We make arm prostheses and sell them through fitting workshops. They ask for a myoelectric arm for adults who have lost the right hand below the elbow: hand, wrist and forearm with its socket.

1. Volume: 200 a year of this side and size.
2. Each finger bends under power on its own. The thumb bends under power, and also swings across the palm under power. Fingers go from open to shut within 1 s.
3. A half-closed finger presses with 20 N at its tip.
4. The shut hand carries a 15.5 kg bag (152 N) without using power.
5. It survives a 500 N push on the hand along the forearm, 32 N on a fingertip's pad, 44 N sideways on a fingertip and 40 N on the thumb's pad.
6. The wearer can set the wrist bent at least 25° either way, and it stays there under the bag.
7. Palm without thumb: at most 95 mm wide and 60 mm thick. Hand: at most 210 mm from the wrist's face. Whole arm: at most 1,250 g.
8. It uses the size 50 quick-disconnect wrist that workshops stock: socket 42 mm across and 22 mm long, plug with four M3 holes on a 26 mm circle, four contacts, 6 A.
9. The limb is 80 mm wide and 220 mm round below the elbow, 78.5 mm across the elbow's bony points and 72 mm behind them. It ends about 111 mm short of the wrist's face. Two skin electrodes, 27 x 18 x 9.5 mm, touch it.
10. Supply 7.4 V; 300 full grips on one charge.
11. Splash-proof hand (IP44), with no leads outside.
12. A workshop can change a finger with hand tools.
13. Making cost at most €5,000 an arm; tooling at most €30,000 in all.
14. We have lathes, mills, printers, a press brake and a paint room. Suppliers offer casting, forging, injection and rubber moulding, laser cutting, stamping, sintering, extrusion, gear cutting, plating and circuit boards.

---

**What the numbers ask for**

Six powered movements must fit a palm 60 mm thick. The bag puts 38 N on each of four fingers with the power off, so every finger's drive must lock itself. Held level, with the load 85 mm from the wrist's face, the bag also bends the wrist and the socket. Tooling of €30,000 for some sixty kinds of made piece rules out a hard tool for each.

**Where the finger motors go**

The smallest suitable gear motor is 12 mm across and 32 mm long.

| Place | Result |
|---|---|
| In the finger's first segment | 40 mm, less 10.5 for the knuckle and 4.9 for the middle joint, leaves 24.6 mm: too short |
| In the palm, in line behind its screw | It would reach back to 14 mm from the wrist's face, through the wrist's plate at 24.5 to 28.5 mm |
| In the palm, beside its screw | Fits; costs one pair of spur gears |

The third is taken. Gears of 20 and 26 teeth, module 0.5, bridge the 11.5 mm between motor and screw.

**A screw that is fast enough and still locks**

The nut moves 12.7 mm to turn the knuckle through 90°. The motor's 1,400 rpm gives 1,077 rpm at the screw.

| Thread | Time to shut |
|---|---|
| M4, 0.7 mm | 1.01 s: too slow |
| No. 6-32 UNC, 0.794 mm | 0.89 s |

The UNC thread has a lead angle of 4.8°, against a friction angle of about 7° when greased, so it locks itself.

The motor's 0.08 N m becomes 0.104 N m at the screw. At 39.5% efficiency the nut pulls 0.104 x 2π x 0.395 / 0.000794 = 325 N. On a 9 mm crank that is 2.9 N m at half flexion, 2.6 N m open and 1.5 N m shut. A 4 x 9 x 4 thrust bearing, 720 N static, keeps this force off the gearhead.

A folding link joins nut and crank. A knock that shuts the finger folds it or slides its pin along a slot. A hollow brass pin is the fuse, at an estimated 925 N. A crossed link curls the fingertip, and a spring round that link opens the finger.

**Knuckles that bear a sideways pull**

44 N at 76 mm from the knuckle is 3.3 N m. Two lined bushes with centres 6.5 mm apart take it as 510 N each, against 2,250 N static. The knuckle is a block of its own, because the inner bush seats of a one-piece chassis could not be reached.

**The thumb**

A fifth screw drive, with the same motor and gears, bends the thumb. It rides on a carrier that a worm swings. The sixth motor's 375 rpm through 25:1 gives 90°/s. A tolerance ring under the worm wheel slips at 1.2 N m, which limits what a blow does to the teeth. The thumb's screw is M4: 40 N on the pad puts about 360 N on it.

**A wrist that stays bent**

A sliding plate drops two teeth into slots 30° apart. The bag hangs 73.5 mm ahead of the wrist's pivot and 45 mm to the palm's side, so its longest lever is 86 mm: 152 x 86 mm = 13.1 N m. At a mean radius of 11.3 mm that is 1,160 N on two faces of 2.4 x 4 mm, or 60 MPa. The plate is ground to 2.8 mm for slots of 2.9 mm on both sides of the joint, which leaves about 1° of backlash in all.

**Forearm and socket**

Between limb and coupling there is room for a 70 x 36.5 x 18.5 mm battery. The socket's tongue keeps it in place. A heel under the tongue passes the 500 N push to a rib of the shell, so neither the screws nor the battery carry it. Slits free two wings, which spring over the elbow's bony points.

**Six amps for six motors**

Five motors at 2 A would need 10 A. Each is therefore limited to 0.75 A, the thumb's swing to 0.65 A, and only one at a time may rise to 2 A: 4.4 + 1.25 + 0.15 for the electronics = 5.8 A. The digits tighten in turn.

Four cores cross the wrist near its axis. Each motor has one flat lead to the main board under the back cover. Each finger's sensor lead has a slack fold in the first segment.

**Materials and processes at 200 a year**

| Pieces | Material | Process, and what it asks |
|---|---|---|
| Chassis, knuckle blocks, first segments, thumb carrier, wrist | Aluminium 7075-T6 | Milled, some anodised; inner corners take a cutter's radius |
| Finger and thumb ends | PA6-GF30 | Milled; flat sides, open slots |
| Nuts, folding links, worm wheel, carrier cap | Phosphor bronze | Turned or milled; the wheel's teeth are hobbed |
| Finger screws, worm | Stainless 303 | Turned |
| Thumb screw | 42CrMo4 | Turned, blackened |
| Cross links, lock plate | Stainless sheet | Laser cut; holes reamed, lock plate ground |
| Covers, forearm shell | Resin | Printed; undercuts are free |
| Socket | PETG | Printed lying down, beads along the wings |
| Digit covers, gaiter, collar, gaskets | Silicone | Pressed in moulds, mostly round a core |

Injection moulding would suit the covers at thousands a year. Here their tools, with side actions for the knuckle windows, would eat the tooling budget. The cost aim also decides the sharing: one first segment serves three fingers, one knuckle block serves all four, and one motor and gear pair serves five drives.

Motors, bearings, coupling, battery, switch, electrodes, screen, sensors and dowels are bought.

**Assembly and repair**

The four finger motors, screws and gears go onto one plate, which enters the chassis as a cassette. Two dowel sleeves line them up, and the seats lie within a 0.03 mm zone. Gaskets and fingers follow, the hole across each nut packed with grease and each finger drawn home by its own screw, then thumb, wrist, boards and covers. To change a finger, the wrist's collar is peeled back, the back cover comes off, the sensor's lead is unplugged, and two screws and a stop pin come out. The finger then runs off its screw. At a service, the hole across its nut is packed with grease again before it goes back. The main board covers the screws of the middle and ring fingers, so for these it comes off too.

**Check against the brief**

| Need | Verdict |
|---|---|
| 200 a year | Not shown yet: the covers need no hard tools, but machine hours for 200 arms must be added up |
| Six movements; shut in 1 s | Met at 7.4 V: 0.89 s at the motor's rated speed; with a nearly empty battery to be tested; under about 6.6 V it takes over 1 s, so it needs faster gears or a higher cut-off |
| 20 N at a half-closed tip | To be tested: about 26 N greased; missed when dry, about 19 N. A 2 mm hole across each finger's nut, just ahead of its thread, therefore holds about 10 mm³ of grease against the screw. Before release, an endurance test at the tip has to prove that this lasts from one service to the next |
| 15.5 kg bag | To be tested: an estimated 310 N on each locked screw, bearing 720 N. Shell and socket have still to be worked out for 152 N x 196 mm = 30 N m at the limb's end |
| 500 N push | To be tested: wrist axles 250 N / 19.6 mm² = 13 MPa; shell's rib about 12 MPa |
| 32, 44 and 40 N on digits | To be tested: 32 N puts up to about 600 N on the finger's nut |
| Wrist 25° | Angle met: 30°; holding under the bag to be tested |
| Size | Met: palm 85 x 53 mm, hand about 187 mm |
| 1,250 g | Not shown: 1,100 g is an estimate; the pieces' masses must be summed, and the arm is to be weighed |
| Coupling, limb, electrodes | Met: coupling 42 x 22 mm, four M3 on 26 mm, limb's room about 80 mm wide; comfort to be tested on the wearer |
| 7.4 V, 300 grips | Voltage met. 4.4 A for 1.8 s is 2.2 mAh a grip, or 0.66 Ah of 2.2 for all 300; the last squeeze and standby to be tested. At 0.15 A the electronics empty the rest in about 10 h, so their standby current must be settled |
| IP44, no outside leads | Leads met; sealing to be tested, once the lock plate's slot in the covers has a seal, which isn't in the model yet |
| Finger change | Index and little finger: met by layout. Middle and ring: to be tested, since the main board must come off too, yet stay plugged in to turn the screw; the slack in its leads is to be worked out. The seam's sealant must be renewed |
| Cost, tooling | Not costed; printed covers, pressed silicone and shared pieces serve it. Pieces and twelve rubber moulds must be priced before release |

Still open:
- The coupling's detents hold 1.5 N m, so a bag 10 mm off the forearm's axis turns the hand until it hangs below. The buyer must be asked whether this will do.
- The fuse goes above the thrust bearing's 720 N, so a hard knock may mark the bearing first. A wider bore must bring the pin between 600 and 720 N, or a stronger bearing is needed.

Trade-offs that I accept:
- The drive's torque at the knuckle falls from 2.9 N m at half flexion to 1.5 N m when fully shut.
- The gaiter can take 0.13 N m of the thumb's 0.5 N m swing.
- With the little finger open, its nut holds on only about 4 mm of thread.

design.py (build123d, millimetres) builds the pieces and their assembly, and ends with product, the parts list, where each made piece names the folder of its shop programs. Part 1 of 4:

FILE: design.py
"""Myoelectric right arm: a six-motor hand on a locking flexion wrist, a quick-disconnect coupling and a forearm socket.

The hand's frame: x from the wrist face to the fingertips, y out of the palm, z toward the thumb.
A digit's frame: x along the segment, y toward its pad, z along its pivots.
"""
import functools
import math
from bisect import bisect
from collections import namedtuple
from itertools import accumulate

from build123d import *


X, Y, Z = Vector(1, 0, 0), Vector(0, 1, 0), Vector(0, 0, 1)
# A machined hole. kind: drill, flat (flat-bottomed), ream or tap; lead: the chamfer or countersink at its mouth.
Bore = namedtuple("Bore", "at way d depth kind through lead", defaults=("drill", True, 0.2))
PITCH = {2: 0.4, 2.5: 0.45, 3: 0.5, 4: 0.7}  # metric coarse
ALLOY, STEEL, SHEET = "aluminium 7075-T6", "stainless steel 303", "stainless steel 304"
HARD_SHEET, TOUGH_STEEL = "stainless spring steel 301", "alloy steel 42CrMo4"  # both are cut in the temper in which they are sold
BRONZE, BRASS, NYLON = "phosphor bronze", "brass C360", "PA6-GF30"
RUN, TIGHT = 0.03, 0.02  # play of a pin in its eye, undersize of the hole that grips it


def polar(radius, angle, centre=(0, 0)):
    return centre[0] + radius * math.cos(math.radians(angle)), centre[1] + radius * math.sin(math.radians(angle))


HEIGHT = 45  # of the wrist's axis

# ---- Fingers
Size = namedtuple("Size", "proximal distal half_width nut screw wire seat_lean")
LONG, SHORT = Size(40, 48, 9.2, 25, 28.4, 0.7, 15), Size(34, 36, 8.6, 20, 23.6, 0.6, 18)
# name: knuckle, size, flexion as drawn, side to which its screw is set off, direction from screw to motor
FINGER_TABLE = {
    "index": ((98, -10, 29), LONG, 40, -1, -130),
    "middle": ((99, -13.5, 7), LONG, 38, -1, -38),
    "ring": ((98, -13, -15), LONG, 38, 1, -15),
    "little": ((93, -8.5, -33.5), SHORT, 44, 1, 14),
}
OPEN, HALF, SHUT = -8, 37, 82  # a knuckle's flexion
BARREL_R, BARREL_W, BARREL_EDGE, BARREL_END = 10.5, 16.4, 5, 4.5  # the bare knuckle of the proximal segment
SHANK_W, SHANK_EDGE, CHANNEL_W, LUG_W = 13, 3, 9.6, 9.2
SEAT_AT, SEAT_BACK, SEAT_TOP, SEAT_SLOT, SEAT_R = (10.3, -2.5), 8.6, 0.5, 2.6, 1.6  # the slotted wall across the channel, on which the return spring stands
CHANNEL = [(SEAT_TOP, 50, 3.2), (-7, SEAT_BACK, SEAT_R), (-8.3, 7.5, 3.2), (-10, -4.6, 3.2)]  # each floor over and behind that wall, where it ends, and its corners
SPRING_CHANNEL = [(-5.6, 50), (-7, 19)]  # the floors ahead of it
ROOF = (-9.4, -6.8)  # the shank's back at its root and at its end
CRANK, CRANK_ANGLE, YIELD = 9, 90 - HALF, 25  # the drive pin, and how far its slot lets a finger be pushed shut
YIELD_SLOT, EAR_R = (polar(CRANK, CRANK_ANGLE), polar(CRANK, CRANK_ANGLE - YIELD)), 2.9  # the ears are as wide as the knuckle: 23 MPa under the pin at the motor's full pull
SCREW_DROP, SCREW_SIDE = 9.5, 2.3  # the lead screw from the knuckle
LINK_PITCH, LINK_EYE, DRIVE_EYE, LINK_T, CLEVIS_W = 6.5, 2.3, 2.6, 2, 4.4  # each half of the folding link
KNEE, FOLD, KNEE_EYE = 22, 92, 2.8  # degrees that the link stops short of straight, so that a push folds it, and that it folds until it lies on the nut
SHEAR_PIN_D, SHEAR_PIN_BORE = 2.5, 1.5
GROUND_PIN, CURL_ARM, CURL_ANGLE, CURL_HALF = polar(6, -37), 5.5, 65, 41  # crossed four-bar of ratio 1.12
CROSS_T, CROSS_SLOT, KNUCKLE_SLOT_X = 1.5, 1.8, 1.5
AXLE_D, AXLE_L, NUT_PIN_D, LINK_PIN_D = 3, 16, 2.5, 2  # knuckle axle and drive pin are the same dowel
LINK_PIN_SEAT = LINK_PIN_D + 0.03  # the thinnest pins are bonded, not pressed
TAIL_Y, TAIL_END, TAIL_SCREWS = (-3, 1), -31, (-19.5, -27.5)  # the knuckle block's foot
# The pin on which the nut stops when the finger is open. It is screwed through that foot until its shoulder seats on the chassis, and unscrewed to take the finger off
STOP_X, STOP_THREAD, STOP_D, STOP_L, STOP_KEY, STOP_SOCKET = sum(TAIL_SCREWS) / 2, 3, 2, 9.9, 1.5, 2
WINDOW_Y, WINDOW_Z = (TAIL_Y[0] - 1, 14), (-LUG_W / 2 - 0.3, 6.1)  # in the covers' front wall; z toward the screw
GASKET_T, GASKET_Y, GASKET_Z = 6, (-4.6, 15.2), (-5.8, 7.7)
BAY_R, BAY_END = BARREL_R + 0.6, (-9.4, 14.5)  # a knuckle's room in the covers: toward the palm its floor leans away from the front wall
WINDOW_RIM, RIM_RAMP = 0.8, 1.5  # where a knuckle's bay comes close, the back cover is thickened inward round the window, and rides onto the gasket by a ramp
WIPER_T, WIPER_GRIP, KNEE_ROOM = 1.5, 0.1, (8.4, 7.4, 2)  # the gasket's lip on the nut, and the room for the folding link ahead of it
SPRING_D = 6.2  # round the cross link: at open it gives 30 N mm against 15 of a long finger's weight and friction, and 17 against 9 in the little finger
SHOULDER_X, SHOULDER_W, SPRING_GUIDE_W = -9.7, 6.4, 4.4  # where it pushes the cross link, from the link's front pin
NUT_D, NUT_SLOT_X, NUT_THREAD_L, NUT_BORE, STOP_GROOVE = 6.95, -2.7, 7, 3.6, 1  # its tail is tapped through into a bore that clears the screw
GREASE_D = 2  # a hole across the nut, just ahead of its thread, holds grease against the screw; the chassis's bore closes both ends
SLEEVE_SEAM, SLEEVE_CUFF = (13.6, 14.2), [(0.2, -10.8, 0.3), (3, -11.4, 0)]  # a sleeve swells between knuckle and seam: x from the knuckle's end, y of its back, inset of its sides
STRETCH = 0.4  # a tip's cover is moulded this much narrower than its core
SENSOR, SENSOR_LEAD_W, SENSOR_LEAD_Z = (8, 6, 0.3), 1.2, 3.8  # the lead runs on the side away from the screw

# ---- Screw drives
MODULE, CENTRES, GEAR_W, BACKLASH = 0.5, 11.5, 3, 0.04
PINION_TEETH, GEAR_TEETH = 20, 26
MOTOR_D, MOTOR_L, MOTOR_PILOT, MOTOR_HOLES = 12, 32, 5, 4.5
SHAFT_D, SHAFT_FLAT = 3, 1  # the flat, from the axis
PLATE_T, GEAR_GAP = 2, 0.5
SCREW_D, THUMB_LEAD = 4, PITCH[4]  # every screw's journal, and the thumb's M4
THREAD_D, LEAD = 3.505, 0.794  # the fingers' No. 6-32 UNC, the steepest stock thread of this size: at 4.8 degrees it still locks itself when greased
THRUST, WRAPPED_BUSH = (4, 9, 4), (3, 4.5, 3)  # thrust ball bearing F4-9, 720 N static; PTFE-lined bush, 1260 N turning and 2250 N static
SCREW_BUSH_D, SCREW_FLANGE, SCREW_COLLAR, END_PLAY = 6, 0.8, (7.5, 1), 0.1
THRUST_SEAT = SCREW_FLANGE + END_PLAY + SCREW_COLLAR[1] + THRUST[2]

# ---- Chassis
CHASSIS_X, WALL_X, FRONT_X, LITTLE_FRONT_X, BAR_X, FRONT_GAP = 48, 55, 82, 77, 87, 5.3
BACK_SEAT, PALM_SEAT, PLATFORM_SEAT, ARM_SEAT = -17.5, 18.3, 20, 17
SLAB_BACK, SLAB_PALM, LITTLE_Z = (-14, -10.5, -9), (2.3, 5.3, 6.8), -24  # faces of its middle, index and little parts
POSTS, POST_D = [(-14.8, 9), (-14.8, -9), (15.5, -8), (15.5, 0.5)], 5.4
DOWELLED_POSTS, DOWEL_SLEEVE, SLEEVE_SEAT = POSTS[::2], (3.1, 4, 4.8), 1.5
PLATE_SCREWS = [(-12.5, -3), (-6.5, -23)]
SEAT_POSITION, DATUM_SPOT = 0.03, (-12, 3)  # the zone for the seats of screw bushes and dowel sleeves, which are cut in one set-up in the chassis, and in one in the motor plate
BOARD_Y, BOARD_T = -18.2, 1
BOARD_SCREWS = [(51.5, -13), (51.5, 4.5), (79, -4)]
BOARD_OUTLINE = [(32, 6.5, 1), (37.2, 6.5, 1), (37.2, -22.5, 1), (48, -22.5, 1), (48, -16, 2), (55, -16, 2), (55, -24, 1), (81.5, -24, 1), (81.5, 13, 1), (79.5, 15, 1), (79.5, 18.3, 1), (32, 18.3, 1)]
# Every socket is on the board's outer side. Those for flat leads: x, y and turn; unturned, the lead comes from -y. The four fingers, the thumb, then the thumb's rotation
MOTOR_SOCKETS = [(67.3, -3.5, 180), (67, -12.3, 90), (42.7, -10.6, 0), (42.7, -19.3, 0), (59.8, 3.8, 180), (59.8, -11.3, 180)]
SENSOR_SOCKETS = [(76.5, -9.3, 90), (76.5, -15.3, 90), (76.5, -20.7, 90), (69, -21, 0), (58, -20.3, 180)]
POWER_SOCKET, DISPLAY_SOCKET = (41.7, -0.7), (75, 4.8)
BACK_SCREWS = [(26.5, 13.5, 6), (51.5, -19.5, 8), (84.5, 17, 8)]  # x, z, length
PALM_SCREWS = [(26.5, -4, PLATFORM_SEAT), (51.5, -3.75, PALM_SEAT), (84.5, -4, ARM_SEAT)]  # x, z, seat

# ---- Thumb. The carrier's frame: x as the hand's, z from its axis toward the thumb.
THUMB_AXIS, THUMB_SWING, SWING_RANGE = (13, 13.5), 20, (12, 102)
THUMB_PIVOT, THUMB_RISE, RISE_RANGE = (54, 22), 64, (82, 22)
THUMB_L, THUMB_BEND = 52, 37
THUMB_W, THUMB_GAP, THUMB_FLOOR, THUMB_TONGUE, THUMB_TIP_W = 11, 7, -9.5, 6.6, 14
THUMB_GROUND, THUMB_ARM, THUMB_ARM_ANGLE, THUMB_LINK_T = polar(5.8, 128, THUMB_PIVOT), 7, 57, 2
LEG_ANGLE, TRUNNION_D, TRUNNION_L, GUIDE_W, GUIDE_L = 90 + sum(RISE_RANGE) / 2, 3, 8, 2.5, 17  # flats on the nut's trunnions slide in the carrier's cheeks
CARRIER_X, CARRIER_W, CARRIER_POCKET, POCKET_FLOOR = (40, 74.5), 18, (42, 67), 7.4
LEAD_HOLE, GEAR_RELIEF = (44.2, 0), (46.5, -7.4)  # where the motor's lead leaves the carrier, and its step past the index finger's gear
TAIL_SLOT = (5, 1.6)  # it makes that hole 7.8 long, for the lead's 6.5 wide tail; the slit bush then closes round the lead
SPIGOT_X, SPIGOT_D, HUB_X = 26, 3.97, 30.6
HUB_D, CLUTCH_D, CLUTCH_W = 7, 8, 8  # a tolerance ring lets the thumb give way at 1.2 N m, 15 N at its pad, with 290 MPa in the wheel's teeth
CARRIER_PLAY = 0.4  # end play between the bush's flange and the chassis
CAP_SCREWS, CAP_X = [(-7, 4.3), (7, 4.3)], (80.3, FRONT_X - CARRIER_PLAY, 86)
GUARD_R, PINION_ROOM = (7.9, 8.9), 5.9  # the cap's wall round the thumb gear, and the radius of its pocket for the pinion
WORM_X, WORM_D, WORM_L, WHEEL_TEETH, WHEEL_W = 35.5, 7, 9.3, 25, 6  # the worm's ends bear its thrust on the uprights
WORM_ANGLE = math.degrees(math.asin(MODULE / WORM_D))
WORM_LEAD = math.pi * MODULE / math.cos(math.radians(WORM_ANGLE))
WHEEL_R = WHEEL_TEETH * WORM_LEAD / math.pi / 2
WORM_Y = THUMB_AXIS[0] - WHEEL_R - WORM_D / 2
UPRIGHTS, TRANSFER_Z, TRANSFER_SPAN = [(5.5, 8.8), (18.2, 21.2)], (-15, -10), 10.2
BRACKET_T, BRACKET_SCREWS, BRACKET_DOWELS = 1.5, [(-6.5, -17.5), (4.5, -17.5), (-6.5, 17.5)], [(-7.3, -12), (-7.3, 12)]

# ---- Wrist
WRIST_X, WRIST_STEP, WRIST_AXLE_D = 11.5, 30, 5
BASE_X, BASE_D, ROTATOR_R, CHEEK_Z, LUG_Z, LUG_R = (0.5, 4.5), 44, 12.5, (4.5, 8.5), (8.7, 14), 6
COLLAR_GROOVE, COLLAR_GROOVE_R = (1.4, 3.4), 19.5
PLATFORM_X = (24.5, 28.5)
GROMMET_Y, GROMMET_HOLE, GROMMET_WEB, GROMMET_BORE, GROMMET_FLANGE = -14.5, 5, 1.5, 3, (8, 1.5)
LOCK_SHEET, LOCK_T, LOCK_SLOT = 3, 2.8, 2.9  # the lock plate is ground on both faces, since its play in the slots is the wrist's backlash
LOCK_TOOTH_X, LOCK_TRAVEL, LOCK_Z, LOCK_SPRING_ROOM = 21.6, 4.8, (-42, 8.5), 3.1
LOCK_SPRING_D, LOCK_WIRE, LOCK_SPRING_L, LOCK_TAB = 2.85, 0.4, 13.5, (-4, 0)  # 4.6 N at rest, 9 N pressed home
COUPLING_D, COUPLING_L, PLUG_D, PLUG_L, PLUG_PCD = 42, 22, 34, 18, 26  # the prosthetic quick-disconnect wrist, size 50
RING_D, RING_L, RING_SCREW_X, RING_SCREWS = 46, 25, -4.5, (180, 60, 300)

# ---- Skin. Rows: x, y0, y1, z0, z1, fullness (2 is an ellipse; or one for each quarter, from +y toward +z), then any lean about z and y.
COVER_WALL, SEAM = 1.7, 0.2
PALM = [
    (23, -24.5, 24.5, -25.5, 25.5, (2.3, 2.05, 2, 2.05)),
    (27, -25.3, 24.3, -31, 27.5, (2.8, 2.4, 1.9, 2.4)),
    (34, -26.5, 23.3, -37.5, 31.5, (3, 2.7, 1.8, 3)),
    (43, -27.6, 22, -41.7, 37, (3, 3.1, 1.85, 4)),
    (58, -28.3, 22, -43, 38, (3, 3.4, 1.95, 4)),
    (73, -28.4, 22, -43.7, 39.5, (3, 3.4, 2.05, 4)),
    (86, -23.5, 21.5, -43.3, 39, (3, 3.2, 2.4, 4)),
    (96, -19, 17, -41, 37, (3, 3.2, 2.4, 3.5)),
]
FAIRINGS = [[(-36, 3 - rise, 3, -4, 4, 2.2), (-25, -rise, 5, -7.5, 7.5, 2.4), (-11, -13.2, 8, -w, w, 2.8), (0, -12.5, 8, -w - 0.4, 10.3, 2.9)] for rise, w in ((9, 10.2), (10, 9.8), (13.8, 9.6), (12.5, 9.5))]
CREASE, CREASE_STEP = [(50, -46), (64, -12), (86, 42)], 0.45  # x and z of the raised back plate's front edge
CREASE_BEVEL = [(-5, 0.5), (1, -0.7), (1, 1.5)]  # from the little finger's side to the screen that edge slopes down over 2.3
PLATE_EDGE, PLATE_EDGE_W = [(26, 20.5), (42, 30.5), (62, 36)], 0.9  # the groove along its thumb side
NECK_X, NECK_R, NECK_BEAD = 18.5, 23, 1.2
# The collar: radius, x, rounding. Both rings are hollow, and with the fold between them their wall is 31 long, for the 29 that the flexed wrist needs
COLLAR = [(22.3, 0.3, 0), (27, 0.3, 1.5), (27.5, 9.8, 1.5), (19.6, 11.7, 1.2), (19.6, 14.9, 1.2), (26.8, 16.5, 1.5), (26.3, 22.8, 1.2)]
# Its inside. The front cuff hooks behind the bead of the covers' neck, and the rear bead is stretched 4% into the rotator's groove
COLLAR_INSIDE = [(22.6, 22.8, 0), (22.6, 19.8, 0), (25.7, 19.8, 0.5), (25.9, 17.2, 0.6), (18.7, 15.6, 2.1), (18.7, 11, 2.1), (26.6, 9.1, 0.6), (26.1, 1.3, 0.6),
                 (23.3, 1.3, 0.6), (23, 3.4, 0.5), (18.7, 3.4, 0.5), (18.7, 1.4, 0.5), (22.3, 1.4, 0)]
SCREEN_AT, SCREEN_TILT, WINDOW, BEZEL_RIM = (65.5, -27, 18.5), 9.5, (24, 15.5), 0.9
SCREEN, SCREEN_DEPTH, SCREEN_TAIL = (25, 16, 1.2), 2.5, -0.9
DISPLAY_BOARD, DISPLAY_DEPTH, DISPLAY_PLUG, DISPLAY_SCREWS = (31, 16, 0.8), 4.5, (11, 2.4), [(-12.8, 2.5), (-12.8, -3.5)]
BUTTON_AT, BUTTON, BUTTON_SEAT = (51.5, -2.5), (13, 11.5), -25.4
SWITCH_H, BUTTON_TOP, BUTTON_STEM, BUTTON_FLANGE = 4.3, 3, 4, (1.2, 0.8)
BUTTON_WALL = 0.9  # so soft that the cover cannot hold the switch down by it
RELEASE_AT, RELEASE_D, RELEASE_Z = (28.5, -2.5, 0), 11, (-HEIGHT, -34)
THUMB_SEAM = (23, -12, -18)  # where sleeve and gaiter meet: x, y, lean
THUMB_SLEEVE = [(23, -27, 3, -14.5, 14.5, 2.2, -18), (35, -22, 4.5, -13, 13, 2.3, -5), (44, -16.5, 8, -11.5, 11.5, 2.3), (THUMB_L, -11, 11, -10.7, 10.7, 2.3)]
THUMB_TIP = [(3, -12.4, 11, -10.9, 10.9, 2.3), (14, -11.3, 10, -10.2, 10.2, 2.3), (26, -9.8, 10, -9.7, 9.7, 2.2), (34, -9, 9.5, -9.2, 9.2, 2.3), (39.5, -8.2, 7.8, -8, 8, 2.4)]
GAITER = [  # without its folds; these rows lean about the thumb's own axis
    (-63, -10, 43, -1, 17.3, 4.5, -8, 20),
    (-50, -13.5, 43, -7.5, 17.2, 4, -8, 20),
    (-37, -16.5, 39.5, -15, 16.8, 3.4, -10, 20),
    (-23, -18, 32.5, -23, 16.7, 2.8, -17, 20),
    (-14, -18, 26.5, -22, 16.5, 2.3, -17, 15),
    (-7, -17, 21, -19, 15.8, 2.2, -10, 8),
    (-0.1, -15, 15, -14.5, 14.5, 2.2, 0, 0),
]
# Its folds: x, and how far they stand out toward the back of the hand. That wall unfolds to the 69 that the opposed thumb needs;
# the smooth front wall, of 20 Shore A, stretches and takes 0.13 N m of the drive's 0.5 at most.
FOLD_WAY = Vector(0, *polar(1, -110))
FOLDS = [(-63, 0), (-24, 0), (-22.3, 1), (-21.3, 7), (-19.5, 8.7), (-17.7, 7), (-16.7, -4), (-15.7, -5), (-14.7, -4), (-13.5, 6.5), (-12, 8), (-10.5, 6.5), (-9.5, -1), (-8.6, -2), (-7.5, 1), (-6, 2.3), (-0.1, 0)]
GAITER_WALL, FOLDS_INSIDE = 1.2, [(-62, 0), (-23, 0), (-21.1, 1), (-20.3, 7.5), (-19.5, 8.7), (-18.7, 7.5), (-17.8, -3.5), (-15.7, -5), (-13.7, -3.5), (-12.6, 7), (-12, 8), (-11.4, 7),
                                  (-10.4, -0.5), (-8.6, -2), (-7, 0), (-6, 1.3), (-1.4, -1)]
# Beads on its edges: from x, to x, section. The back one lies on the chassis's sloping side, hooks into a groove there and is clamped by the back cover
BACK_BEAD = (54, 69.5, [(0.1, 6), (0.1, 1.3), (-5.8, 1.3), (-5.8, -1.5), (-3.1, -1.5), (-3.1, 0), (1.3, 0), (1.3, 6)])
PALM_BEAD = (50, 73, [(23, 1.9), (19.2, 1.9), (19.2, -0.3), (20.2, -0.3), (20.2, 0.5), (23, 0.5)])
# The front one hooks under the palm cover's rim, where the stretched wall pulls. It follows the rim's curve: centre, from and to which angle, section (x, radius)
FRONT_RIM, FRONT_BEAD = ((-0.5, 20.5), 24, 53), [(82.5, 20.3), (82.5, 16.6), (86.8, 16.6), (86.8, 18.1), (84, 18.3), (84, 20.3)]
# Its top is bonded onto a plate that sits in two grooves of the thumb, and the sleeve butts on it
GAITER_PLATE_X, GAITER_PLATE, GAITER_PLATE_Y, PLATE_GROOVE = (-4, -2), (14.6, 13), 1.2, 0.8
GAITER_MOUTH, LINK_NOTCH, MOUTH_GRIP = (-6.2, 9), (12, 6), 0.3  # round the proximal segment, and on to this y and width for its link and lead
CHASSIS_SIDE, BEAD_GROOVE, BEAD_FLOOR, BEAD_SQUEEZED = [(CHASSIS_X, 32.5), (71, 34.8)], (-6, -3), 31.3, 1.1
PAD_AT, PAD, PAD_Y = (62, -17), (38, 18, 1.2), 21.3
# Behind the pad the cover is 3 thick and lies on the chassis's rear wall and front arm; ribs bridge the motors between these
BACKING_X, BACKING_Z, RIB_W, RIB_Y, RIBS_X, RIBS_Z, MOTOR_AIR = 38, (-34, -0.7), 2.5, 14.3, (63, 73), (-3, -9, -15, -21), 0.6
FOREARM = [
    (-246, -73.5, 23, -43, 46, 2.8),
    (-215, -71.5, 24.5, -42.5, 46, 2.8),
    (-198, -69.5, 25, -41.5, 38, 2.7),
    (-183, -67.5, 25, -41, 26, (2.4, 2.4, 2.2, 2.4)),
    (-166, -64.5, 25, -41, 24, (2.3, 2.3, 2.2, 2.3)),
    (-134, -56, 25, -38.5, 25.5, 2.15),
    (-100, -47, 25, -34.5, 26, 2.05),
    (-65, -37, 25, -30, 26, 2),
    (-28, -27, 25, -26.5, 25.5, 2),
    (0, -25, 25, -25, 25, 2),
]
# The room for the limb, 80 wide and 220 round below the elbow. It is open behind and above, and narrows from 78.5 to 72 behind the epicondyles
LIMB = [
    (-246, -60.5, 13, -36, 39, (2.5, 2.5, 2.8, 2.8)),
    (-232, -60, 12, -35, 39, (2.5, 2.5, 2.8, 2.8)),
    (-215, -63, 15.5, -35, 38, (2.5, 2.5, 2.7, 2.7)),
    (-198, -62, 17.5, -35, 27, 2.5),
    (-183, -61, 18.5, -35, 18.5, (2.4, 2.4, 2.2, 2.4)),
    (-166, -58.5, 19, -35, 18, (2.3, 2.3, 2.2, 2.3)),
    (-148, -48, 12.5, -32.5, 16.5, 2.2),
    (-128, -38.5, 8, -27, 12, 2.1),
]
CUP = [  # the socket's outside, thicker toward its brim
    (-246, -65, 17.5, -41, 44, 2.8),
    (-232, -64.5, 16.5, -40, 44, 2.8),
    (-215, -66.3, 18.8, -39.3, 43, 2.8),
    (-198, -65.5, 21, -38, 33.5, 2.6),
    (-183, -64.3, 21.8, -37.8, 22, (2.4, 2.4, 2.2, 2.4)),
    (-166, -61, 21.5, -37.5, 20.5, (2.3, 2.3, 2.2, 2.3)),
    (-148, -51, 15, -35, 19, 2.2),
    (-128, -41.5, 10.5, -29.5, 14.5, 2.1),
]
LIMB_END, CUP_END, BRIM_R, SHELL_WALL = 17, 19.5, 1.3, 2.4
SHELL_TRIM = [(20, 40), (-162, 40), (-200, 12, 30), (-237, 1.5, 8), (-224, -27, 30), (-198, -45), (20, -45)]  # seen from the side
# A slit under each wing makes it a leaf 60 long, which has room to spring inside the shell: 35 N spread the wings over the epicondyles, at 1% of strain
WING_SLIT = [(-238, -15, 8), (-180, -5.5, 6), (-180, -20, 6), (-238, -19, 4)]
SOCKET_TRIM = [(-90, 38), (-158, 38), (-202, 22, 30), (-240, 24, 14), *WING_SLIT, (-208, -48), (-90, -48)]
TRIM_Y, SHELL_SLANT, SOCKET_SLANT = -66, (0.2, 1, -0.05), (0, 1, -0.08)  # both end lower on the inner side of the arm
SOCKET_BAND, SOCKET_SEAT = (-176, -164), ((-202, -164), (-46, 2))  # where it fits the shell: x all round, x and y underneath
INSERT_HOLE, INSERT_DEPTH, SOCKET_SCREWS = 3.45, 2.8, [((-122, 16.4, 14), 45), ((-122, -14, -36.5), 270)]
FOREARM_SKEW = 4  # of its middle part, about z
BATTERY, BATTERY_AT, BATTERY_RIBS = (70, 18.5, 36.5), (-67, -6, -3.5), [(-42, -37), (-25, -21), (33, 37)]
BATTERY_PAD, PAD_SQUEEZED = (14, 30, 2), 1.4
HEEL_L, HEEL_W, HEEL_TOP = 13, 36, -12  # under the socket's tongue, down to the shell
ELECTRODE, ELECTRODES = (27, 9.5, 18), [((-139, 13.3, -7.5), -13), ((-136, -45, -7.5), 205)]
POWER_AT, POWER_D = (-122, -20, 25.5), 19


# ---- Sketch and feature helpers
def outline(*corners, mode=Mode.ADD):
    """A polygon whose corners (x, y, radius) are rounded."""
    points = [Vector(c[0], c[1]) for c in corners]
    ends, edges = [], []
    for k, (p, c) in enumerate(zip(points, corners)):
        radius = c[2] if len(c) > 2 else 0
        a, b = (points[k - 1] - p).normalized(), (points[(k + 1) % len(points)] - p).normalized()
        half = math.acos(a.dot(b)) / 2
        ends.append((p + a * radius / math.tan(half), p + b * radius / math.tan(half)))
        if radius:
            edges.append(Edge.make_three_point_arc(ends[-1][0], p + (a + b).normalized() * (radius / math.sin(half) - radius), ends[-1][1]))
    edges += [Edge.make_line(ends[k - 1][1], e[0]) for k, e in enumerate(ends) if (ends[k - 1][1] - e[0]).length > 1e-6]
    add(Face(Wire.combine(edges)[0]), mode=mode)


def belt(*circles, mode=Mode.ADD):
    """The outline that a belt takes anticlockwise round circles (x, y, radius); a negative radius makes a hollow."""
    normals, edges = [], []
    for a, b in zip(circles, circles[1:] + circles[:1]):
        normals.append(math.degrees(math.atan2(b[1] - a[1], b[0] - a[0]) - math.acos((a[2] - b[2]) / math.dist(a[:2], b[:2]))))
        edges.append(Edge.make_line(polar(a[2], normals[-1], a), polar(b[2], normals[-1], b)))
    for k, c in enumerate(circles):
        if c[2]:
            sweep = (normals[k] - normals[k - 1]) % math.copysign(360, c[2])
            edges.append(Edge.make_three_point_arc(*(polar(c[2], normals[k - 1] + sweep * t, c) for t in (0, 0.5, 1))))
    add(Face(Wire.combine(edges)[0]), mode=mode)


def block(xs, ys, zs, mode=Mode.ADD):
    """A box between three pairs of coordinates."""
    with Locations(tuple(sum(v) / 2 for v in (xs, ys, zs))):
        Box(*(abs(v[1] - v[0]) for v in (xs, ys, zs)), mode=mode)


def rod(at, way, d, length, mode=Mode.ADD):
    add(Solid.make_cylinder(d / 2, length, Plane(at, z_dir=way)), mode=mode)


def turned(profile, at=(0, 0, 0), way=Z, mode=Mode.ADD):
    """Revolves the corners (radius, height, rounding) about the line from at along way."""
    with BuildSketch(mode=Mode.PRIVATE) as half:
        outline(*profile)
    add(Plane(at, z_dir=way) * Solid.revolve(Plane.XZ * half.face(), 360, Axis.Z), mode=mode)


def tap_depth(b):
    """How deep the drill goes for a hole: beyond a blind thread by three pitches."""
    return b.depth + (3 * PITCH[b.d] if b.kind == "tap" and not b.through else 0)


def drill(bores):
    for b in bores:
        r = b.d / 2
        floor = [(0, b.depth)]
        if b.kind == "tap" and not b.through:
            core = r - PITCH[b.d] / 2
            floor = [(core, b.depth), (core, tap_depth(b)), (0, tap_depth(b) + 0.36 * core)]
        mouth = [(r + b.lead, 0), (r, b.lead)] if b.lead else [(r, 0)]
        turned([(0, 0), *mouth, (r, b.depth), *floor], b.at, b.way, Mode.SUBTRACT)


def pin_holes(width, *holes):
    """Reamed holes (x, y, d) through a piece that lies about z = 0."""
    return [Bore((x, y, width / 2), -Z, d, width, "ream") for x, y, d in holes]


def teeth(count, helix=0):
    """The outline of a 20 degree involute gear, with a tooth on +x."""
    pitch = MODULE * count / 2 / math.cos(math.radians(helix))
    base, root, tip = pitch * math.cos(math.radians(20)), pitch - 1.25 * MODULE, pitch + MODULE
    involute = lambda r: math.tan(t := math.acos(min(base / r, 1))) - t
    half = lambda r: math.degrees(math.pi / 2 / count - BACKLASH / 2 / pitch + involute(pitch) - involute(r))
    low, edges = max(base, root + 0.4 * MODULE), []
    foot = half(low) + math.degrees(0.2 * MODULE / root)
    for at in (360 * k / count for k in range(count)):
        for side in (-1, 1):
            edges.append(Edge.make_three_point_arc(*(polar(r, at + side * half(r)) for r in (low, (low + tip) / 2, tip))))
            edges.append(Edge.make_line(polar(root, at + side * foot), polar(low, at + side * half(low))))
        edges.append(Edge.make_three_point_arc(*(polar(tip, at + s * half(tip)) for s in (-1, 0, 1))))
        edges.append(Edge.make_three_point_arc(*(polar(root, at + a) for a in (foot, 180 / count, 360 / count - foot))))
    return Face(Wire.combine(edges)[0])


def d_shape(d, flat, mode=Mode.ADD):
    """A circle with a flat toward +x."""
    y = math.sqrt(d * d / 4 - flat * flat)
    add(Face(Wire([Edge.make_three_point_arc((flat, y), (-d / 2, 0), (flat, -y)), Edge.make_line((flat, -y), (flat, y))])), mode=mode)


# ---- Sculpted bodies
def section(x, y0, y1, z0, z1, lean_z, lean_y, *fullness, fold=0):
    points = []
    for k, n in enumerate(fullness):
        bulge = lambda v: math.copysign(abs(v) ** (2 / n), v) if abs(v) > 1e-9 else 0
        fine = [((y1 - y0) / 2 * bulge(c), (z1 - z0) / 2 * bulge(s)) for c, s in (polar(1, 90 * k + i) for i in range(91))]
        run = [0, *accumulate(map(math.dist, fine, fine[1:]))]
        for s in (run[-1] * (j + 0.5) / 6 for j in range(6)):
            i = bisect(run, s) - 1
            points.append(Vector(0, *(u + (v - u) * (s - run[i]) / (run[i + 1] - run[i]) for u, v in zip(fine[i], fine[i + 1]))))
    points = [p + p.normalized() * fold * (1 + math.tanh(2.8 * p.normalized().dot(FOLD_WAY))) / 2 for p in points]
    curve = Edge.make_spline(points, periodic=True, parameters=list(range(len(points) + 1)))
    return Pos(x, (y0 + y1) / 2, (z0 + z1) / 2) * Rot(0, lean_y, lean_z) * Wire([curve])


def dome(row, depth, full=2.4):
    """The rows that close a body beyond this one; full above 2 keeps it wide along z."""
    x, y0, y1, z0, z1, n = row
    y, z, rows = (y0 + y1) / 2, (z0 + z1) / 2, []
    for t in (0.25, 0.5, 0.7, 0.85, 0.95, 0.99):
        fy, fz = math.sqrt(1 - t * t), (1 - t**full) ** (1 / full)
        rows.append((x + depth * t, y + (y0 - y) * fy, y + (y1 - y) * fy, z + (z0 - z) * fz, z + (z1 - z) * fz, n))
    return rows if depth > 0 else rows[::-1]


def even(rows, count):
    """Rows at even steps, on curves that pass through the given ones and never overshoot them."""
    steps = [math.hypot(b[0] - a[0], max(abs(v - u) for u, v in zip(a[1:5], b[1:5]))) for a, b in zip(rows, rows[1:])]
    rates = [[(v - u) / h for u, v in zip(a, b)] for a, b, h in zip(rows, rows[1:], steps)]
    slopes = [rates[0], *([2 * p * q / (p + q) if p * q > 0 else 0 for p, q in zip(a, b)] for a, b in zip(rates, rates[1:])), rates[-1]]
    for i in range(count):
        s, k = i * sum(steps) / (count - 1), 0
        while k < len(steps) - 1 and s > steps[k]:
            s, k = s - steps[k], k + 1
        t, h = s / steps[k], steps[k]
        yield [(1 + 2 * t) * (1 - t) ** 2 * a + t * (1 - t) ** 2 * h * p + t * t * (3 - 2 * t) * b + t * t * (t - 1) * h * q
               for a, b, p, q in zip(rows[k], rows[k + 1], slopes[k], slopes[k + 1])]


def body(rows, wall=0.0, count=20):
    """A smooth solid along x through the rows; with wall, the room inside it."""
    full = []
    for k, r in enumerate(rows):
        a, b = rows[max(k - 1, 0)], rows[min(k + 1, len(rows) - 1)]
        sides = [r[i] + wall * math.hypot(1, (b[i] - a[i]) / (b[0] - a[0])) * (1 if i % 2 else -1) for i in range(1, 5)]
        full.append((r[0], *sides, *(*r[6:], 0, 0)[:2], *(r[5] if isinstance(r[5], tuple) else (r[5],) * 4)))
    return Solid.make_loft([section(*r) for r in even(full, count)])


def barrel(radius, width, edge, mode=Mode.ADD):
    """A disc about z whose rims are rounded."""
    turned([(0, -width / 2), (radius, -width / 2, edge), (radius, width / 2, edge), (0, width / 2)], mode=mode)


# ---- Linkages
def meet(a, ra, b, rb):
    """The point ra from a and rb from b, left of the line from a to b."""
    d = math.dist(a, b)
    return polar(ra, heading(a, b) + math.degrees(math.acos((ra * ra + d * d - rb * rb) / (2 * ra * d))), a)


def heading(a, b):
    return math.degrees(math.atan2(b[1] - a[1], b[0] - a[0]))


def laid(a, b):
    """The place of a link from a toward b."""
    return Pos(*a) * Rot(0, 0, heading(a, b))


def facing(at, way, x=None):
    return Location(Plane(at, x_dir=x, z_dir=way))


def cross_length(size):
    return round(math.dist(GROUND_PIN, polar(CURL_ARM, HALF + CURL_HALF + CURL_ANGLE, polar(size.proximal, HALF))), 1)


def spring_seat(size):
    """The face in the proximal segment on which the return spring stands: x points out of it."""
    return Pos(*SEAT_AT) * Rot(0, 0, size.seat_lean)


def nut_place(angle):
    """Where the nut's pin stands, from the knuckle, at this flexion."""
    x, y = polar(CRANK, angle + CRANK_ANGLE)
    return x - math.sqrt((2 * polar(LINK_PITCH, KNEE / 2)[0]) ** 2 - (SCREW_DROP - y) ** 2), SCREW_DROP


class Finger:
    """The places of one finger's links and of its drive, in the hand's frame."""

    def __init__(self, name, at, size, angle, side, motor_angle):
        self.name, self.at, self.size, self.angle, self.side = name, at, size, angle, side
        joint, crank = polar(size.proximal, angle), polar(CRANK, angle + CRANK_ANGLE)
        curl = meet(GROUND_PIN, cross_length(size), joint, CURL_ARM)
        nut = nut_place(angle)
        self.knuckle = Pos(*at)
        self.proximal = self.knuckle * Rot(0, 0, angle)
        self.distal = self.knuckle * laid(joint, curl) * Rot(0, 0, -CURL_ANGLE)
        self.cross = self.knuckle * laid(GROUND_PIN, curl)
        self.curl, self.crank = self.knuckle * Pos(*curl), self.knuckle * Pos(*crank)
        self.nut = self.knuckle * Pos(*nut, side * SCREW_SIDE)
        self.link = self.nut * Rot(0, 0, heading(nut, crank) + KNEE / 2)
        self.clevis = self.link * Pos(LINK_PITCH, 0) * Rot(0, 0, -KNEE)
        self.drive_pin = self.crank * facing(Z * side * (BARREL_W / 2 - AXLE_L), Z * side)  # pressed in from the link's side until it is flush with that ear
        self.shoulder = self.cross * facing((cross_length(size) + SHOULDER_X, 0, 0), -X)
        seat = Plane(self.proximal * spring_seat(size))
        self.spring_length = round((self.shoulder.position - seat.origin).dot(seat.x_dir) - 0.1, 1)
        self.stop = self.knuckle * facing((STOP_X, TAIL_Y[0], side * SCREW_SIDE), -Y, X)
        self.gasket = Pos((FRONT_X if size is LONG else LITTLE_FRONT_X) + (FRONT_GAP - GASKET_T) / 2, *at[1:])
        self.screw_at = (at[1] + SCREW_DROP, at[2] + side * SCREW_SIDE)
        self.motor_at = polar(CENTRES, motor_angle, self.screw_at)
        self.motor = facing((CHASSIS_X, *self.motor_at), -X, (0, *polar(1, motor_angle)))
        self.screw = self.motor * Pos(-CENTRES, 0) * Rot(0, 0, 180 / GEAR_TEETH)


FINGERS = INDEX, MIDDLE, RING, LITTLE = [Finger(name, *row) for name, row in FINGER_TABLE.items()]
CARRIER = Pos(0, *THUMB_AXIS) * Rot(-THUMB_SWING, 0, 0)
THUMB_PLANE = CARRIER * facing((THUMB_PIVOT[0], 0, THUMB_PIVOT[1]), Y, X)
THUMB = THUMB_PLANE * Rot(0, 0, -THUMB_RISE)
THUMB_END = THUMB * Pos(THUMB_L, 0) * Rot(0, 0, THUMB_BEND)
THUMB_LINK_ENDS = ((THUMB_GROUND[0] - THUMB_PIVOT[0], THUMB_PIVOT[1] - THUMB_GROUND[1]),
                   polar(THUMB_ARM, THUMB_BEND + THUMB_ARM_ANGLE - THUMB_RISE, polar(THUMB_L, -THUMB_RISE)))
THUMB_LINK_L = math.dist(*THUMB_LINK_ENDS)
SEAM_PLACE = Pos(*THUMB_SEAM[:2]) * Rot(0, 0, THUMB_SEAM[2])
GAITER_TOP = THUMB * SEAM_PLACE
SIDE_PLANE = Pos(CHASSIS_X, 0, CHASSIS_SIDE[0][1]) * Rot(0, -heading(*CHASSIS_SIDE), 0) * Pos(-CHASSIS_X, 0, 0)
DISPLAY = facing(SCREEN_AT, (0, *polar(1, 180 - SCREEN_TILT)), X)
DISPLAY_BACK = DISPLAY * Pos((SCREEN[0] - DISPLAY_BOARD[0]) / 2, 0, -DISPLAY_DEPTH) * Rot(180, 0, 0)


# ---- Fingers
KNUCKLE_HOLES = [
    *pin_holes(LUG_W, (0, 0, WRAPPED_BUSH[1]), (*GROUND_PIN, LINK_PIN_SEAT)),
    *[Bore((STOP_X, TAIL_Y[0], z), Y, STOP_THREAD, TAIL_Y[1] - TAIL_Y[0], "tap", lead=0) for z in (-SCREW_SIDE, SCREW_SIDE)],
    *[Bore((x, TAIL_Y[0], 0), Y, 2.7, TAIL_Y[1] - TAIL_Y[0], lead=1.45) for x in TAIL_SCREWS],
]


def make_knuckle_block():
    # a piece of its own, since the inner bush seats of a one-piece chassis can't be reached
    with BuildPart() as knuckle:
        with BuildSketch():
            belt((TAIL_END, TAIL_Y[0], 0), (-9, TAIL_Y[0] - 6, -6), (*GROUND_PIN, 2.1), (0, 0, 4.9), (-11, TAIL_Y[1] + 6, -6), (TAIL_END, TAIL_Y[1], 0))
        extrude(amount=LUG_W / 2, both=True)
        block((KNUCKLE_SLOT_X, 10), (-10, 10), (-CROSS_SLOT / 2, CROSS_SLOT / 2), Mode.SUBTRACT)
        drill(KNUCKLE_HOLES)
    return knuckle.part


STOP_SHOULDER = TAIL_Y[0] - TAIL_Y[1]
STOP_PIN = [(0, -STOP_L), (STOP_D / 2 - 0.1, -STOP_L), (STOP_D / 2 - RUN / 2, 0.1 - STOP_L), (STOP_D / 2 - RUN / 2, STOP_SHOULDER), (STOP_THREAD / 2 - 0.2, STOP_SHOULDER),
            (STOP_THREAD / 2, STOP_SHOULDER + 0.2), (STOP_THREAD / 2, -0.2), (STOP_THREAD / 2 - 0.2, 0), (0, 0)]


def make_stop_pin():
    with BuildPart() as pin:
        turned(STOP_PIN)
        rod((0, 0, 0), -Z, STOP_KEY, STOP_SOCKET + 0.5, Mode.SUBTRACT)
        with BuildSketch():
            RegularPolygon((STOP_KEY + RUN) / 2, 6, major_radius=False)
        extrude(amount=-STOP_SOCKET, mode=Mode.SUBTRACT)
    return pin.part


def knuckle_gasket(side):  # squeezed between the chassis and the covers, it shuts a finger's window and wipes its nut
    (y0, y1), (z0, z1) = GASKET_Y, GASKET_Z
    with BuildPart() as gasket:
        with BuildSketch(Plane.YZ):
            outline((y0, z0, 1.5), (y1, z0, 3), (y1, z1, 3), (y0, z1, 1.5))
            with Locations((sum(TAIL_Y) / 2, 0)):
                Rectangle(TAIL_Y[1] - TAIL_Y[0] - 2 * WIPER_GRIP, LUG_W - 2 * WIPER_GRIP, mode=Mode.SUBTRACT)
            with Locations((TAIL_Y[0], -SENSOR_LEAD_Z)):  # the sensor's lead is threaded through before the foot, and lies on it
                Rectangle(0.6, SENSOR_LEAD_W + 0.2, mode=Mode.SUBTRACT)
            with Locations((SCREW_DROP, SCREW_SIDE)):
                Circle(NUT_D / 2 - WIPER_GRIP, mode=Mode.SUBTRACT)
            with Locations((SCREW_DROP - NUT_D / 2, SCREW_SIDE)):  # a tongue fills the stop pin's groove
                Rectangle(2 * STOP_GROOVE, FORK_W)
        extrude(amount=GASKET_T)
        with BuildSketch(Plane.YZ.offset(WIPER_T)), Locations((SCREW_DROP - 0.2, SCREW_SIDE)):
            RectangleRounded(*KNEE_ROOM)
        extrude(amount=GASKET_T, mode=Mode.SUBTRACT)
        if side < 0:
            mirror(about=Plane.XY, mode=Mode.REPLACE)
    return gasket.part


def make_knuckle_gasket():
    return knuckle_gasket(INDEX.side)


def make_outer_knuckle_gasket():
    return knuckle_gasket(RING.side)


def roof_line(size):
    return (BARREL_END, ROOF[0]), (size.proximal, ROOF[1])


@functools.cache
def shank(size):
    """The proximal segment's shank before it is hollowed, which is also the room in its sleeve."""
    root, end = roof_line(size)
    with BuildPart(mode=Mode.PRIVATE) as blank:
        with BuildSketch():
            belt((0, -12, 0), (size.proximal - 6, -12, 0), (size.proximal, 0, 4.9), (14, 9.9, -5), (*polar(CRANK, CRANK_ANGLE), 2.6))
            Rectangle(2 * BARREL_END, 30, mode=Mode.SUBTRACT)
        extrude(amount=SHANK_W / 2 + 1, both=True)
        with BuildSketch(Plane(laid(root, end) * Plane.YZ.location)):
            outline((0, -SHANK_W / 2, SHANK_EDGE), (25, -SHANK_W / 2), (25, SHANK_W / 2), (0, SHANK_W / 2, SHANK_EDGE))
        extrude(amount=2 * size.proximal, both=True, mode=Mode.INTERSECT)
    return blank.part


def proximal_holes(size):
    return [*pin_holes(BARREL_W, (0, 0, AXLE_D - TIGHT)), *pin_holes(SHANK_W, (size.proximal, 0, AXLE_D - TIGHT))]


def seat_x(size, y):
    return SEAT_AT[0] + (SEAT_AT[1] - y) * math.tan(math.radians(size.seat_lean))


def proximal(size):
    side = CHANNEL_W / 2
    with BuildPart() as segment:
        # the bare knuckle
        with BuildSketch(Plane.YZ):
            outline((0, -BARREL_W / 2), (0, BARREL_W / 2), (-BARREL_R, BARREL_W / 2, BARREL_EDGE), (-BARREL_R, -BARREL_W / 2, BARREL_EDGE))
        revolve(axis=Axis((0, 0, 0), -Z), revolution_arc=180)
        with BuildSketch(Plane.YZ):
            outline((3, -BARREL_W / 2), (3, BARREL_W / 2), (-BARREL_R, BARREL_W / 2, BARREL_EDGE), (-BARREL_R, -BARREL_W / 2, BARREL_EDGE))
        extrude(amount=BARREL_END)
        block((-12, BARREL_END), (3, 12), (-10, 10), Mode.SUBTRACT)
        # shank and crank ears
        add(shank(size))
        with BuildSketch():
            belt((-3, 3, 0), (BARREL_END, -1, 0), *[(*end, EAR_R) for end in YIELD_SLOT[::-1]])
        extrude(amount=BARREL_W / 2, both=True)
        # the channel for knuckle block, links and spring: its floor steps down toward the knuckle
        for floor, end, corner in CHANNEL:
            with BuildSketch(Plane.XZ.offset(-floor)):
                outline((-13, -side), (end, -side, corner), (end, side, corner), (-13, side))
            extrude(amount=-25, mode=Mode.SUBTRACT)
        lean = Plane(spring_seat(size)).y_dir
        for floor, end in SPRING_CHANNEL:
            with BuildSketch(Plane.XZ.offset(-floor)), Locations((seat_x(size, floor), 0)):
                RectangleRounded(end - seat_x(size, floor), CHANNEL_W, SEAT_R, align=(Align.MIN, Align.CENTER))
            extrude(amount=10, dir=lean, mode=Mode.SUBTRACT)
            with BuildSketch(Plane.XZ.offset(-floor)), Locations((end, 0)):
                RectangleRounded(6, CHANNEL_W, SEAT_R, align=(Align.MAX, Align.CENTER))
            extrude(amount=-10, mode=Mode.SUBTRACT)
        block((SEAT_BACK - 1, SEAT_AT[0] + 2), (SPRING_CHANNEL[0][0], 1), (-SEAT_SLOT / 2, SEAT_SLOT / 2), Mode.SUBTRACT)
        with BuildSketch():
            belt(*[(*end, AXLE_D / 2 + RUN) for end in YIELD_SLOT])
        extrude(amount=BARREL_W / 2, both=True, mode=Mode.SUBTRACT)
        drill(proximal_holes(size))
    return segment.part


def make_proximal():
    return proximal(LONG)


def make_little_proximal():
    return proximal(SHORT)


def tip_drop(size):
    """How far the fixed 20 degree bend carries a fingertip toward its pad."""
    return (size.distal - 27) * math.sin(math.radians(20))


def distal_circles(size):
    return (0, 0, 5), (10, -6.7, -4), (0.42 * size.distal, 0.3, 4), (size.distal - 7.5, tip_drop(size) - 0.5, 3.2), (8.5, 8.4, -3.2), (*polar(CURL_ARM, CURL_ANGLE), 2.4)


def pad_place(circles):
    """Where the sensor lies on a distal segment's flat pad: x toward the tip, z out of the pad."""
    tip, hollow = circles[-3:-1]
    normal = heading(tip, hollow) - math.degrees(math.acos((tip[2] - hollow[2]) / math.dist(tip[:2], hollow[:2])))
    return facing(polar(tip[2], normal, tip), polar(1, normal), polar(1, normal - 90)) * Pos(-SENSOR[0] / 2, 0)


DISTAL_HOLES = pin_holes(LUG_W, (0, 0, AXLE_D + RUN), (*polar(CURL_ARM, CURL_ANGLE), LINK_PIN_SEAT))
LINK_SLOT = Pos(0, 0.7) * Rot(0, 0, 30)  # the floor of the sawn slot in a distal segment


def distal(size):
    with BuildPart() as segment:
        with BuildSketch():
            belt(*distal_circles(size))
        extrude(amount=LUG_W / 2, both=True)
        with Locations(LINK_SLOT):
            block((-10, 16), (0, 10), (-CROSS_SLOT / 2, CROSS_SLOT / 2), Mode.SUBTRACT)
        drill(DISTAL_HOLES)
    return segment.part


def make_distal():
    return distal(LONG)


def make_little_distal():
    return distal(SHORT)


def cross_link_holes(size):
    length = cross_length(size)
    return pin_holes(CROSS_T, (0, 0, LINK_PIN_D + RUN), (length, 0, LINK_PIN_D + RUN))


def cross_link(size):
    with BuildPart() as link:
        with BuildSketch():
            Rectangle(cross_length(size), 2.8, align=(Align.MIN, Align.CENTER))
            with Locations(*[b.at[:2] for b in cross_link_holes(size)]):
                Circle(2.1)
            with Locations((cross_length(size) + SHOULDER_X, 0)):  # a guide centres the spring's end on two shoulders
                half = [(-5, 1.4), (-2, SPRING_GUIDE_W / 2), (0, SPRING_GUIDE_W / 2), (0, SHOULDER_W / 2), (0.5, SHOULDER_W / 2), (3, 1.4)]
                outline(*[(x, -y) for x, y in half], *half[::-1])
        extrude(amount=CROSS_T / 2, both=True)
        drill(cross_link_holes(size))
    return link.part


def make_cross_link():
    return cross_link(LONG)


def make_little_cross_link():
    return cross_link(SHORT)


DRIVE_LINK_HOLES = pin_holes(LINK_T, (0, 0, NUT_PIN_D + RUN), (LINK_PITCH, 0, SHEAR_PIN_D + RUN))
FOLDING_LINK_HOLES = pin_holes(CLEVIS_W, (0, 0, SHEAR_PIN_D - 0.03), (LINK_PITCH, 0, AXLE_D - TIGHT))
FORK_W, CLEVIS_SLOT_X = LINK_T + 0.1, KNEE_EYE + 0.3


def make_drive_link():
    with BuildPart() as link:
        with BuildSketch():
            # under a pull the heel rests on the floor of the fork; under a push the knee folds toward the palm
            heel = (Pos(LINK_PITCH, 0) * Rot(0, 0, -KNEE) * Pos(CLEVIS_SLOT_X - 0.6, 2.2)).position
            belt((0, 0, LINK_EYE), (3, -5, -3), (LINK_PITCH, 0, KNEE_EYE), (heel.X, heel.Y, 0.6))  # the hollow clears the gasket's tongue
        extrude(amount=LINK_T / 2, both=True)
        drill(DRIVE_LINK_HOLES)
    return link.part

def make_folding_link():
    with BuildPart() as link:
        with BuildSketch():
            belt((0, 0, KNEE_EYE), (LINK_PITCH, 0, DRIVE_EYE))
        extrude(amount=CLEVIS_W / 2, both=True)
        block((-5, CLEVIS_SLOT_X), (-5, 5), (-FORK_W / 2, FORK_W / 2), Mode.SUBTRACT)
        drill(FOLDING_LINK_HOLES)
    return link.part


def pin_profile(d, length, lead=0.2):
    return [(0, -length / 2), (d / 2 - lead, -length / 2), (d / 2, lead - length / 2), (d / 2, length / 2 - lead), (d / 2 - lead, length / 2), (0, length / 2)]


def hollow_pin(bore, d, length):
    with BuildPart() as pin:
        turned(pin_profile(d, length))
        Hole(bore / 2)
    return pin.part


def make_shear_pin():
    """The finger's fuse. It shears at 925 N on the nut, which the link's heel levers up to 1450 N; the rated 32 N at the tip gives 600 N at most.

    The folded knee stands out of the palm, where a new pin is pressed in with pliers."""
    return hollow_pin(SHEAR_PIN_BORE, SHEAR_PIN_D, CLEVIS_W)


NUT_HOLES = [Bore((0, 0, NUT_D / 2), -Z, NUT_PIN_D - TIGHT, NUT_D, "ream", lead=0.3)]
STOP_END = STOP_X - nut_place(OPEN)[0]  # where the stop pin stands in the nut's groove when the finger is open


def drive_nut(size):
    r, thread_end = NUT_D / 2, NUT_THREAD_L - size.nut
    with BuildPart() as nut:
        # the nose is round about its pin, so that the folded link can't wedge on it, and leads the nut into its wiper
        turned([(0, -size.nut), (r - 0.3, -size.nut), (r, 0.3 - size.nut), (r, r, r - 0.3), (0, r)], way=X)
        turned([(0, -size.nut), (THREAD_D / 2 + 0.2, -size.nut), (THREAD_D / 2, 0.2 - size.nut), (THREAD_D / 2, thread_end), (NUT_BORE / 2, thread_end), (NUT_BORE / 2, r), (0, r)],
               way=X, mode=Mode.SUBTRACT)
        block((NUT_SLOT_X, 5), (-5, 5), (-FORK_W / 2, FORK_W / 2), Mode.SUBTRACT)
        with BuildSketch(Plane.XZ.offset(r - STOP_GROOVE)):  # the stop pin's groove runs out into the fork
            belt((STOP_END, 0, FORK_W / 2), (NUT_SLOT_X, 0, FORK_W / 2))
        extrude(amount=STOP_GROOVE, mode=Mode.SUBTRACT)
        rod((thread_end + GREASE_D / 2 + 0.2, 0, -5), Z, GREASE_D, 10, Mode.SUBTRACT)
        drill(NUT_HOLES)
    return nut.part


def make_drive_nut():
    return drive_nut(LONG)


def make_little_drive_nut():
    return drive_nut(SHORT)


# Screws, motors and gears: z = 0 is the face that the motor plate lies on, and the gears stand toward +z.
GEAR_Z = PLATE_T + GEAR_GAP
GEAR_STUB = [(1.49, GEAR_Z), (1.49, GEAR_Z + GEAR_W - 0.3), (1.19, GEAR_Z + GEAR_W), (0, GEAR_Z + GEAR_W)]
JOURNAL, COLLAR_R = SCREW_D / 2 - 0.015, SCREW_COLLAR[0] / 2
# A finger's screw is pulled into the chassis, and the thumb's is pushed against its plate: the thrust bearing lies on that side of the collar.
FINGER_COLLAR, THUMB_COLLAR = ((z, z + SCREW_COLLAR[1]) for z in (THRUST[2] - THRUST_SEAT, END_PLAY - THRUST_SEAT))
THREAD_END, THUMB_THREAD = -THRUST_SEAT, (-30.5, -9.5)


def screw_profile(tip, root, relief, collar):
    return [*tip, (tip[-1][0], relief[0]), (root, relief[0]), (root, relief[1]), (JOURNAL, relief[1]),
            (JOURNAL, collar[0]), (COLLAR_R, collar[0]), (COLLAR_R, collar[1]), (JOURNAL, collar[1]), (JOURNAL, GEAR_Z), *GEAR_STUB]


def finger_screw(size):
    return screw_profile([(0, -size.screw), (1.4, -size.screw), ((THREAD_D - RUN) / 2, 0.5 - size.screw)], 1.2, (THREAD_END, THREAD_END + 2), FINGER_COLLAR)


THUMB_SCREW = screw_profile([(0, -34.3), (1.38, -34.3), (1.48, -34), (1.48, THUMB_THREAD[0]), (JOURNAL, THUMB_THREAD[0] + 0.5)], 1.5, (THUMB_THREAD[1], THUMB_THREAD[1] + 1.3), THUMB_COLLAR)


def screw_shaft(profile):
    with BuildPart() as screw:
        turned(profile)
        block((SHAFT_FLAT, 3), (-3, 3), (GEAR_Z, GEAR_Z + GEAR_W), Mode.SUBTRACT)
    return screw.part


def make_lead_screw():
    return screw_shaft(finger_screw(LONG))


def make_little_lead_screw():
    return screw_shaft(finger_screw(SHORT))


def make_thumb_lead_screw():
    return screw_shaft(THUMB_SCREW)


# It carries the screw in the plate that carries the motor, and its flange centres that plate on the thrust bearing's seat.
SCREW_BUSH = [(SCREW_BUSH_D / 2 - 0.2, PLATE_T), (SCREW_BUSH_D / 2 + 0.02, PLATE_T - 0.3), (SCREW_BUSH_D / 2 + 0.02, 0), (THRUST[1] / 2 - 0.01, 0),
              (THRUST[1] / 2 - 0.01, 0.2 - SCREW_FLANGE), (THRUST[1] / 2 - 0.2, -SCREW_FLANGE)]


def make_screw_bush():
    with BuildPart() as bush:
        turned([(SCREW_D / 2 + 0.01, -SCREW_FLANGE), (SCREW_D / 2 + 0.01, PLATE_T), *SCREW_BUSH])
    return bush.part


def spur_gear(count):
    with BuildPart() as gear:
        with BuildSketch():
            add(teeth(count))
            d_shape(SHAFT_D + 0.02, SHAFT_FLAT + 0.02, Mode.SUBTRACT)
        extrude(amount=GEAR_W)
    return gear.part


def make_finger_gear():
    return spur_gear(GEAR_TEETH)


def make_finger_pinion():
    return spur_gear(PINION_TEETH)


# ---- Digit covers: each is an outer form less the mandrel that it is moulded on
@functools.cache
def sleeve_forms(size):
    length, w = size.proximal, size.half_width
    joint = (length, -8.6, 8.6, -8.1, 8.1, 2.7)
    cuff = [(BARREL_END + x, back, 9.3, inset - w, w - inset, 2.9) for x, back, inset in SLEEVE_CUFF]
    rows = [*cuff, (13, -10.5, 9.8, -w, w, 2.7), (length - 11, -9.3, 9, -8.4, 8.4, 2.7), joint, *dome(joint, 8.6, 3)]
    with BuildPart(mode=Mode.PRIVATE) as seam:
        block(SLEEVE_SEAM, (-12, 12), (-12, 12))
        add(body(rows, 0.3), mode=Mode.SUBTRACT)
    with BuildPart(mode=Mode.PRIVATE) as outer:
        add(body(rows))
        add(seam.part, mode=Mode.SUBTRACT)
        with BuildSketch():  # cut back under the crank
            outline((3, -2.2), (14.5, 4.3), (16, 12), (3, 12))
        extrude(amount=12, both=True, mode=Mode.SUBTRACT)
    with BuildPart(mode=Mode.PRIVATE) as mandrel:
        add(shank(size))
        with BuildSketch():  # the links' room, and the mouth in which the distal segment swings
            outline((6, -3), (length - 1, -5.3), (length + 12, -5.3), (length + 12, 12), (length - 8, 12), (length - 8, 6.6), (6, 6.6))
        extrude(amount=CHANNEL_W / 2, both=True)
    return outer.part, mandrel.part


def tip_forms(rows, circles, width, socket):
    """socket: the hollow (radius, width, edge) that rides on the sleeve's round end."""
    scale = socket[0] / 9
    with BuildPart(mode=Mode.PRIVATE) as outer:
        add(body(rows, count=24))
        with BuildSketch():
            outline(*[(x * scale, y * scale) for x, y in ((0, -12), (3, -12), (6.4, -1), (6.4, 2), (12.5, 11), (0, 11))])
        extrude(amount=14, both=True, mode=Mode.SUBTRACT)
    with BuildPart(mode=Mode.PRIVATE) as mandrel:
        with BuildSketch():
            belt(*circles)
        extrude(amount=(width - STRETCH) / 2, both=True)
        barrel(*socket)
        with Locations(pad_place(circles)):  # the way for the sensor and its flat lead
            block((SENSOR[0] - circles[-3][0], SENSOR[0] / 2), (-SENSOR[1] / 2 - 0.1, SENSOR[1] / 2 + 0.1), (-1, SENSOR[2] + 0.1))
    return outer.part, mandrel.part


@functools.cache
def fingertip_forms(size):
    length, drop = size.distal, tip_drop(size)
    pad = (length - 8, drop - 7.5, drop + 7.3, -7.7, 7.7, 2.4)
    rows = [(2.5, -9.8, 8.4, -8, 8, 2.5), (10, -8.9, 8.4, -7.9, 7.9, 2.5), (0.36 * length, -7.4, 8.3, -7.4, 7.4, 2.4),
            (0.62 * length, drop / 2 - 8.2, drop / 2 + 8, -8, 8, 2.4), pad, *dome(pad, 8)]
    return tip_forms(rows, distal_circles(size), LUG_W, (9, 16.6, 6.3))


THUMB_CIRCLES = (0, 0, 5.5), (11.5, -9.2, -3.2), (14.3, -5.1, 1.5), (17.2, -9.1, -3.2), (34, 0, 5), (11, 10, -3.5), (*polar(THUMB_ARM, THUMB_ARM_ANGLE), 2.5)


@functools.cache
def thumb_tip_forms():
    return tip_forms(THUMB_TIP + dome(THUMB_TIP[-1], 4, 2.2), THUMB_CIRCLES, THUMB_TIP_W, (11.4, 22, 9.3))


@functools.cache
def thumb_sleeve_forms():
    with BuildPart(mode=Mode.PRIVATE) as mandrel:
        with BuildSketch():
            belt((12, -22, 0), (28, -17.6, 0), (THUMB_L, 0, 5.5), (12, -1.5, 0))
        extrude(amount=THUMB_W / 2, both=True)
        with BuildSketch():
            outline((THUMB_L - 3, -6.6), (THUMB_L + 14, -2), (THUMB_L + 14, 14), (THUMB_L + 3, 14))
            belt((THUMB_L - 6, -1, 2), (THUMB_L, 2.2, 7.5))
        extrude(amount=THUMB_GAP / 2, both=True)
    return body(THUMB_SLEEVE + dome(THUMB_SLEEVE[-1], 11, 2.3)), mandrel.part


def moulded(outer, mandrel):
    with BuildPart() as cover:
        add(outer)
        add(mandrel, mode=Mode.SUBTRACT)
    return cover.part


def make_finger_sleeve():
    return moulded(*sleeve_forms(LONG))


def make_little_sleeve():
    return moulded(*sleeve_forms(SHORT))


def make_fingertip():
    return moulded(*fingertip_forms(LONG))


def make_little_fingertip():
    return moulded(*fingertip_forms(SHORT))


def make_thumb_sleeve():
    return moulded(*thumb_sleeve_forms())
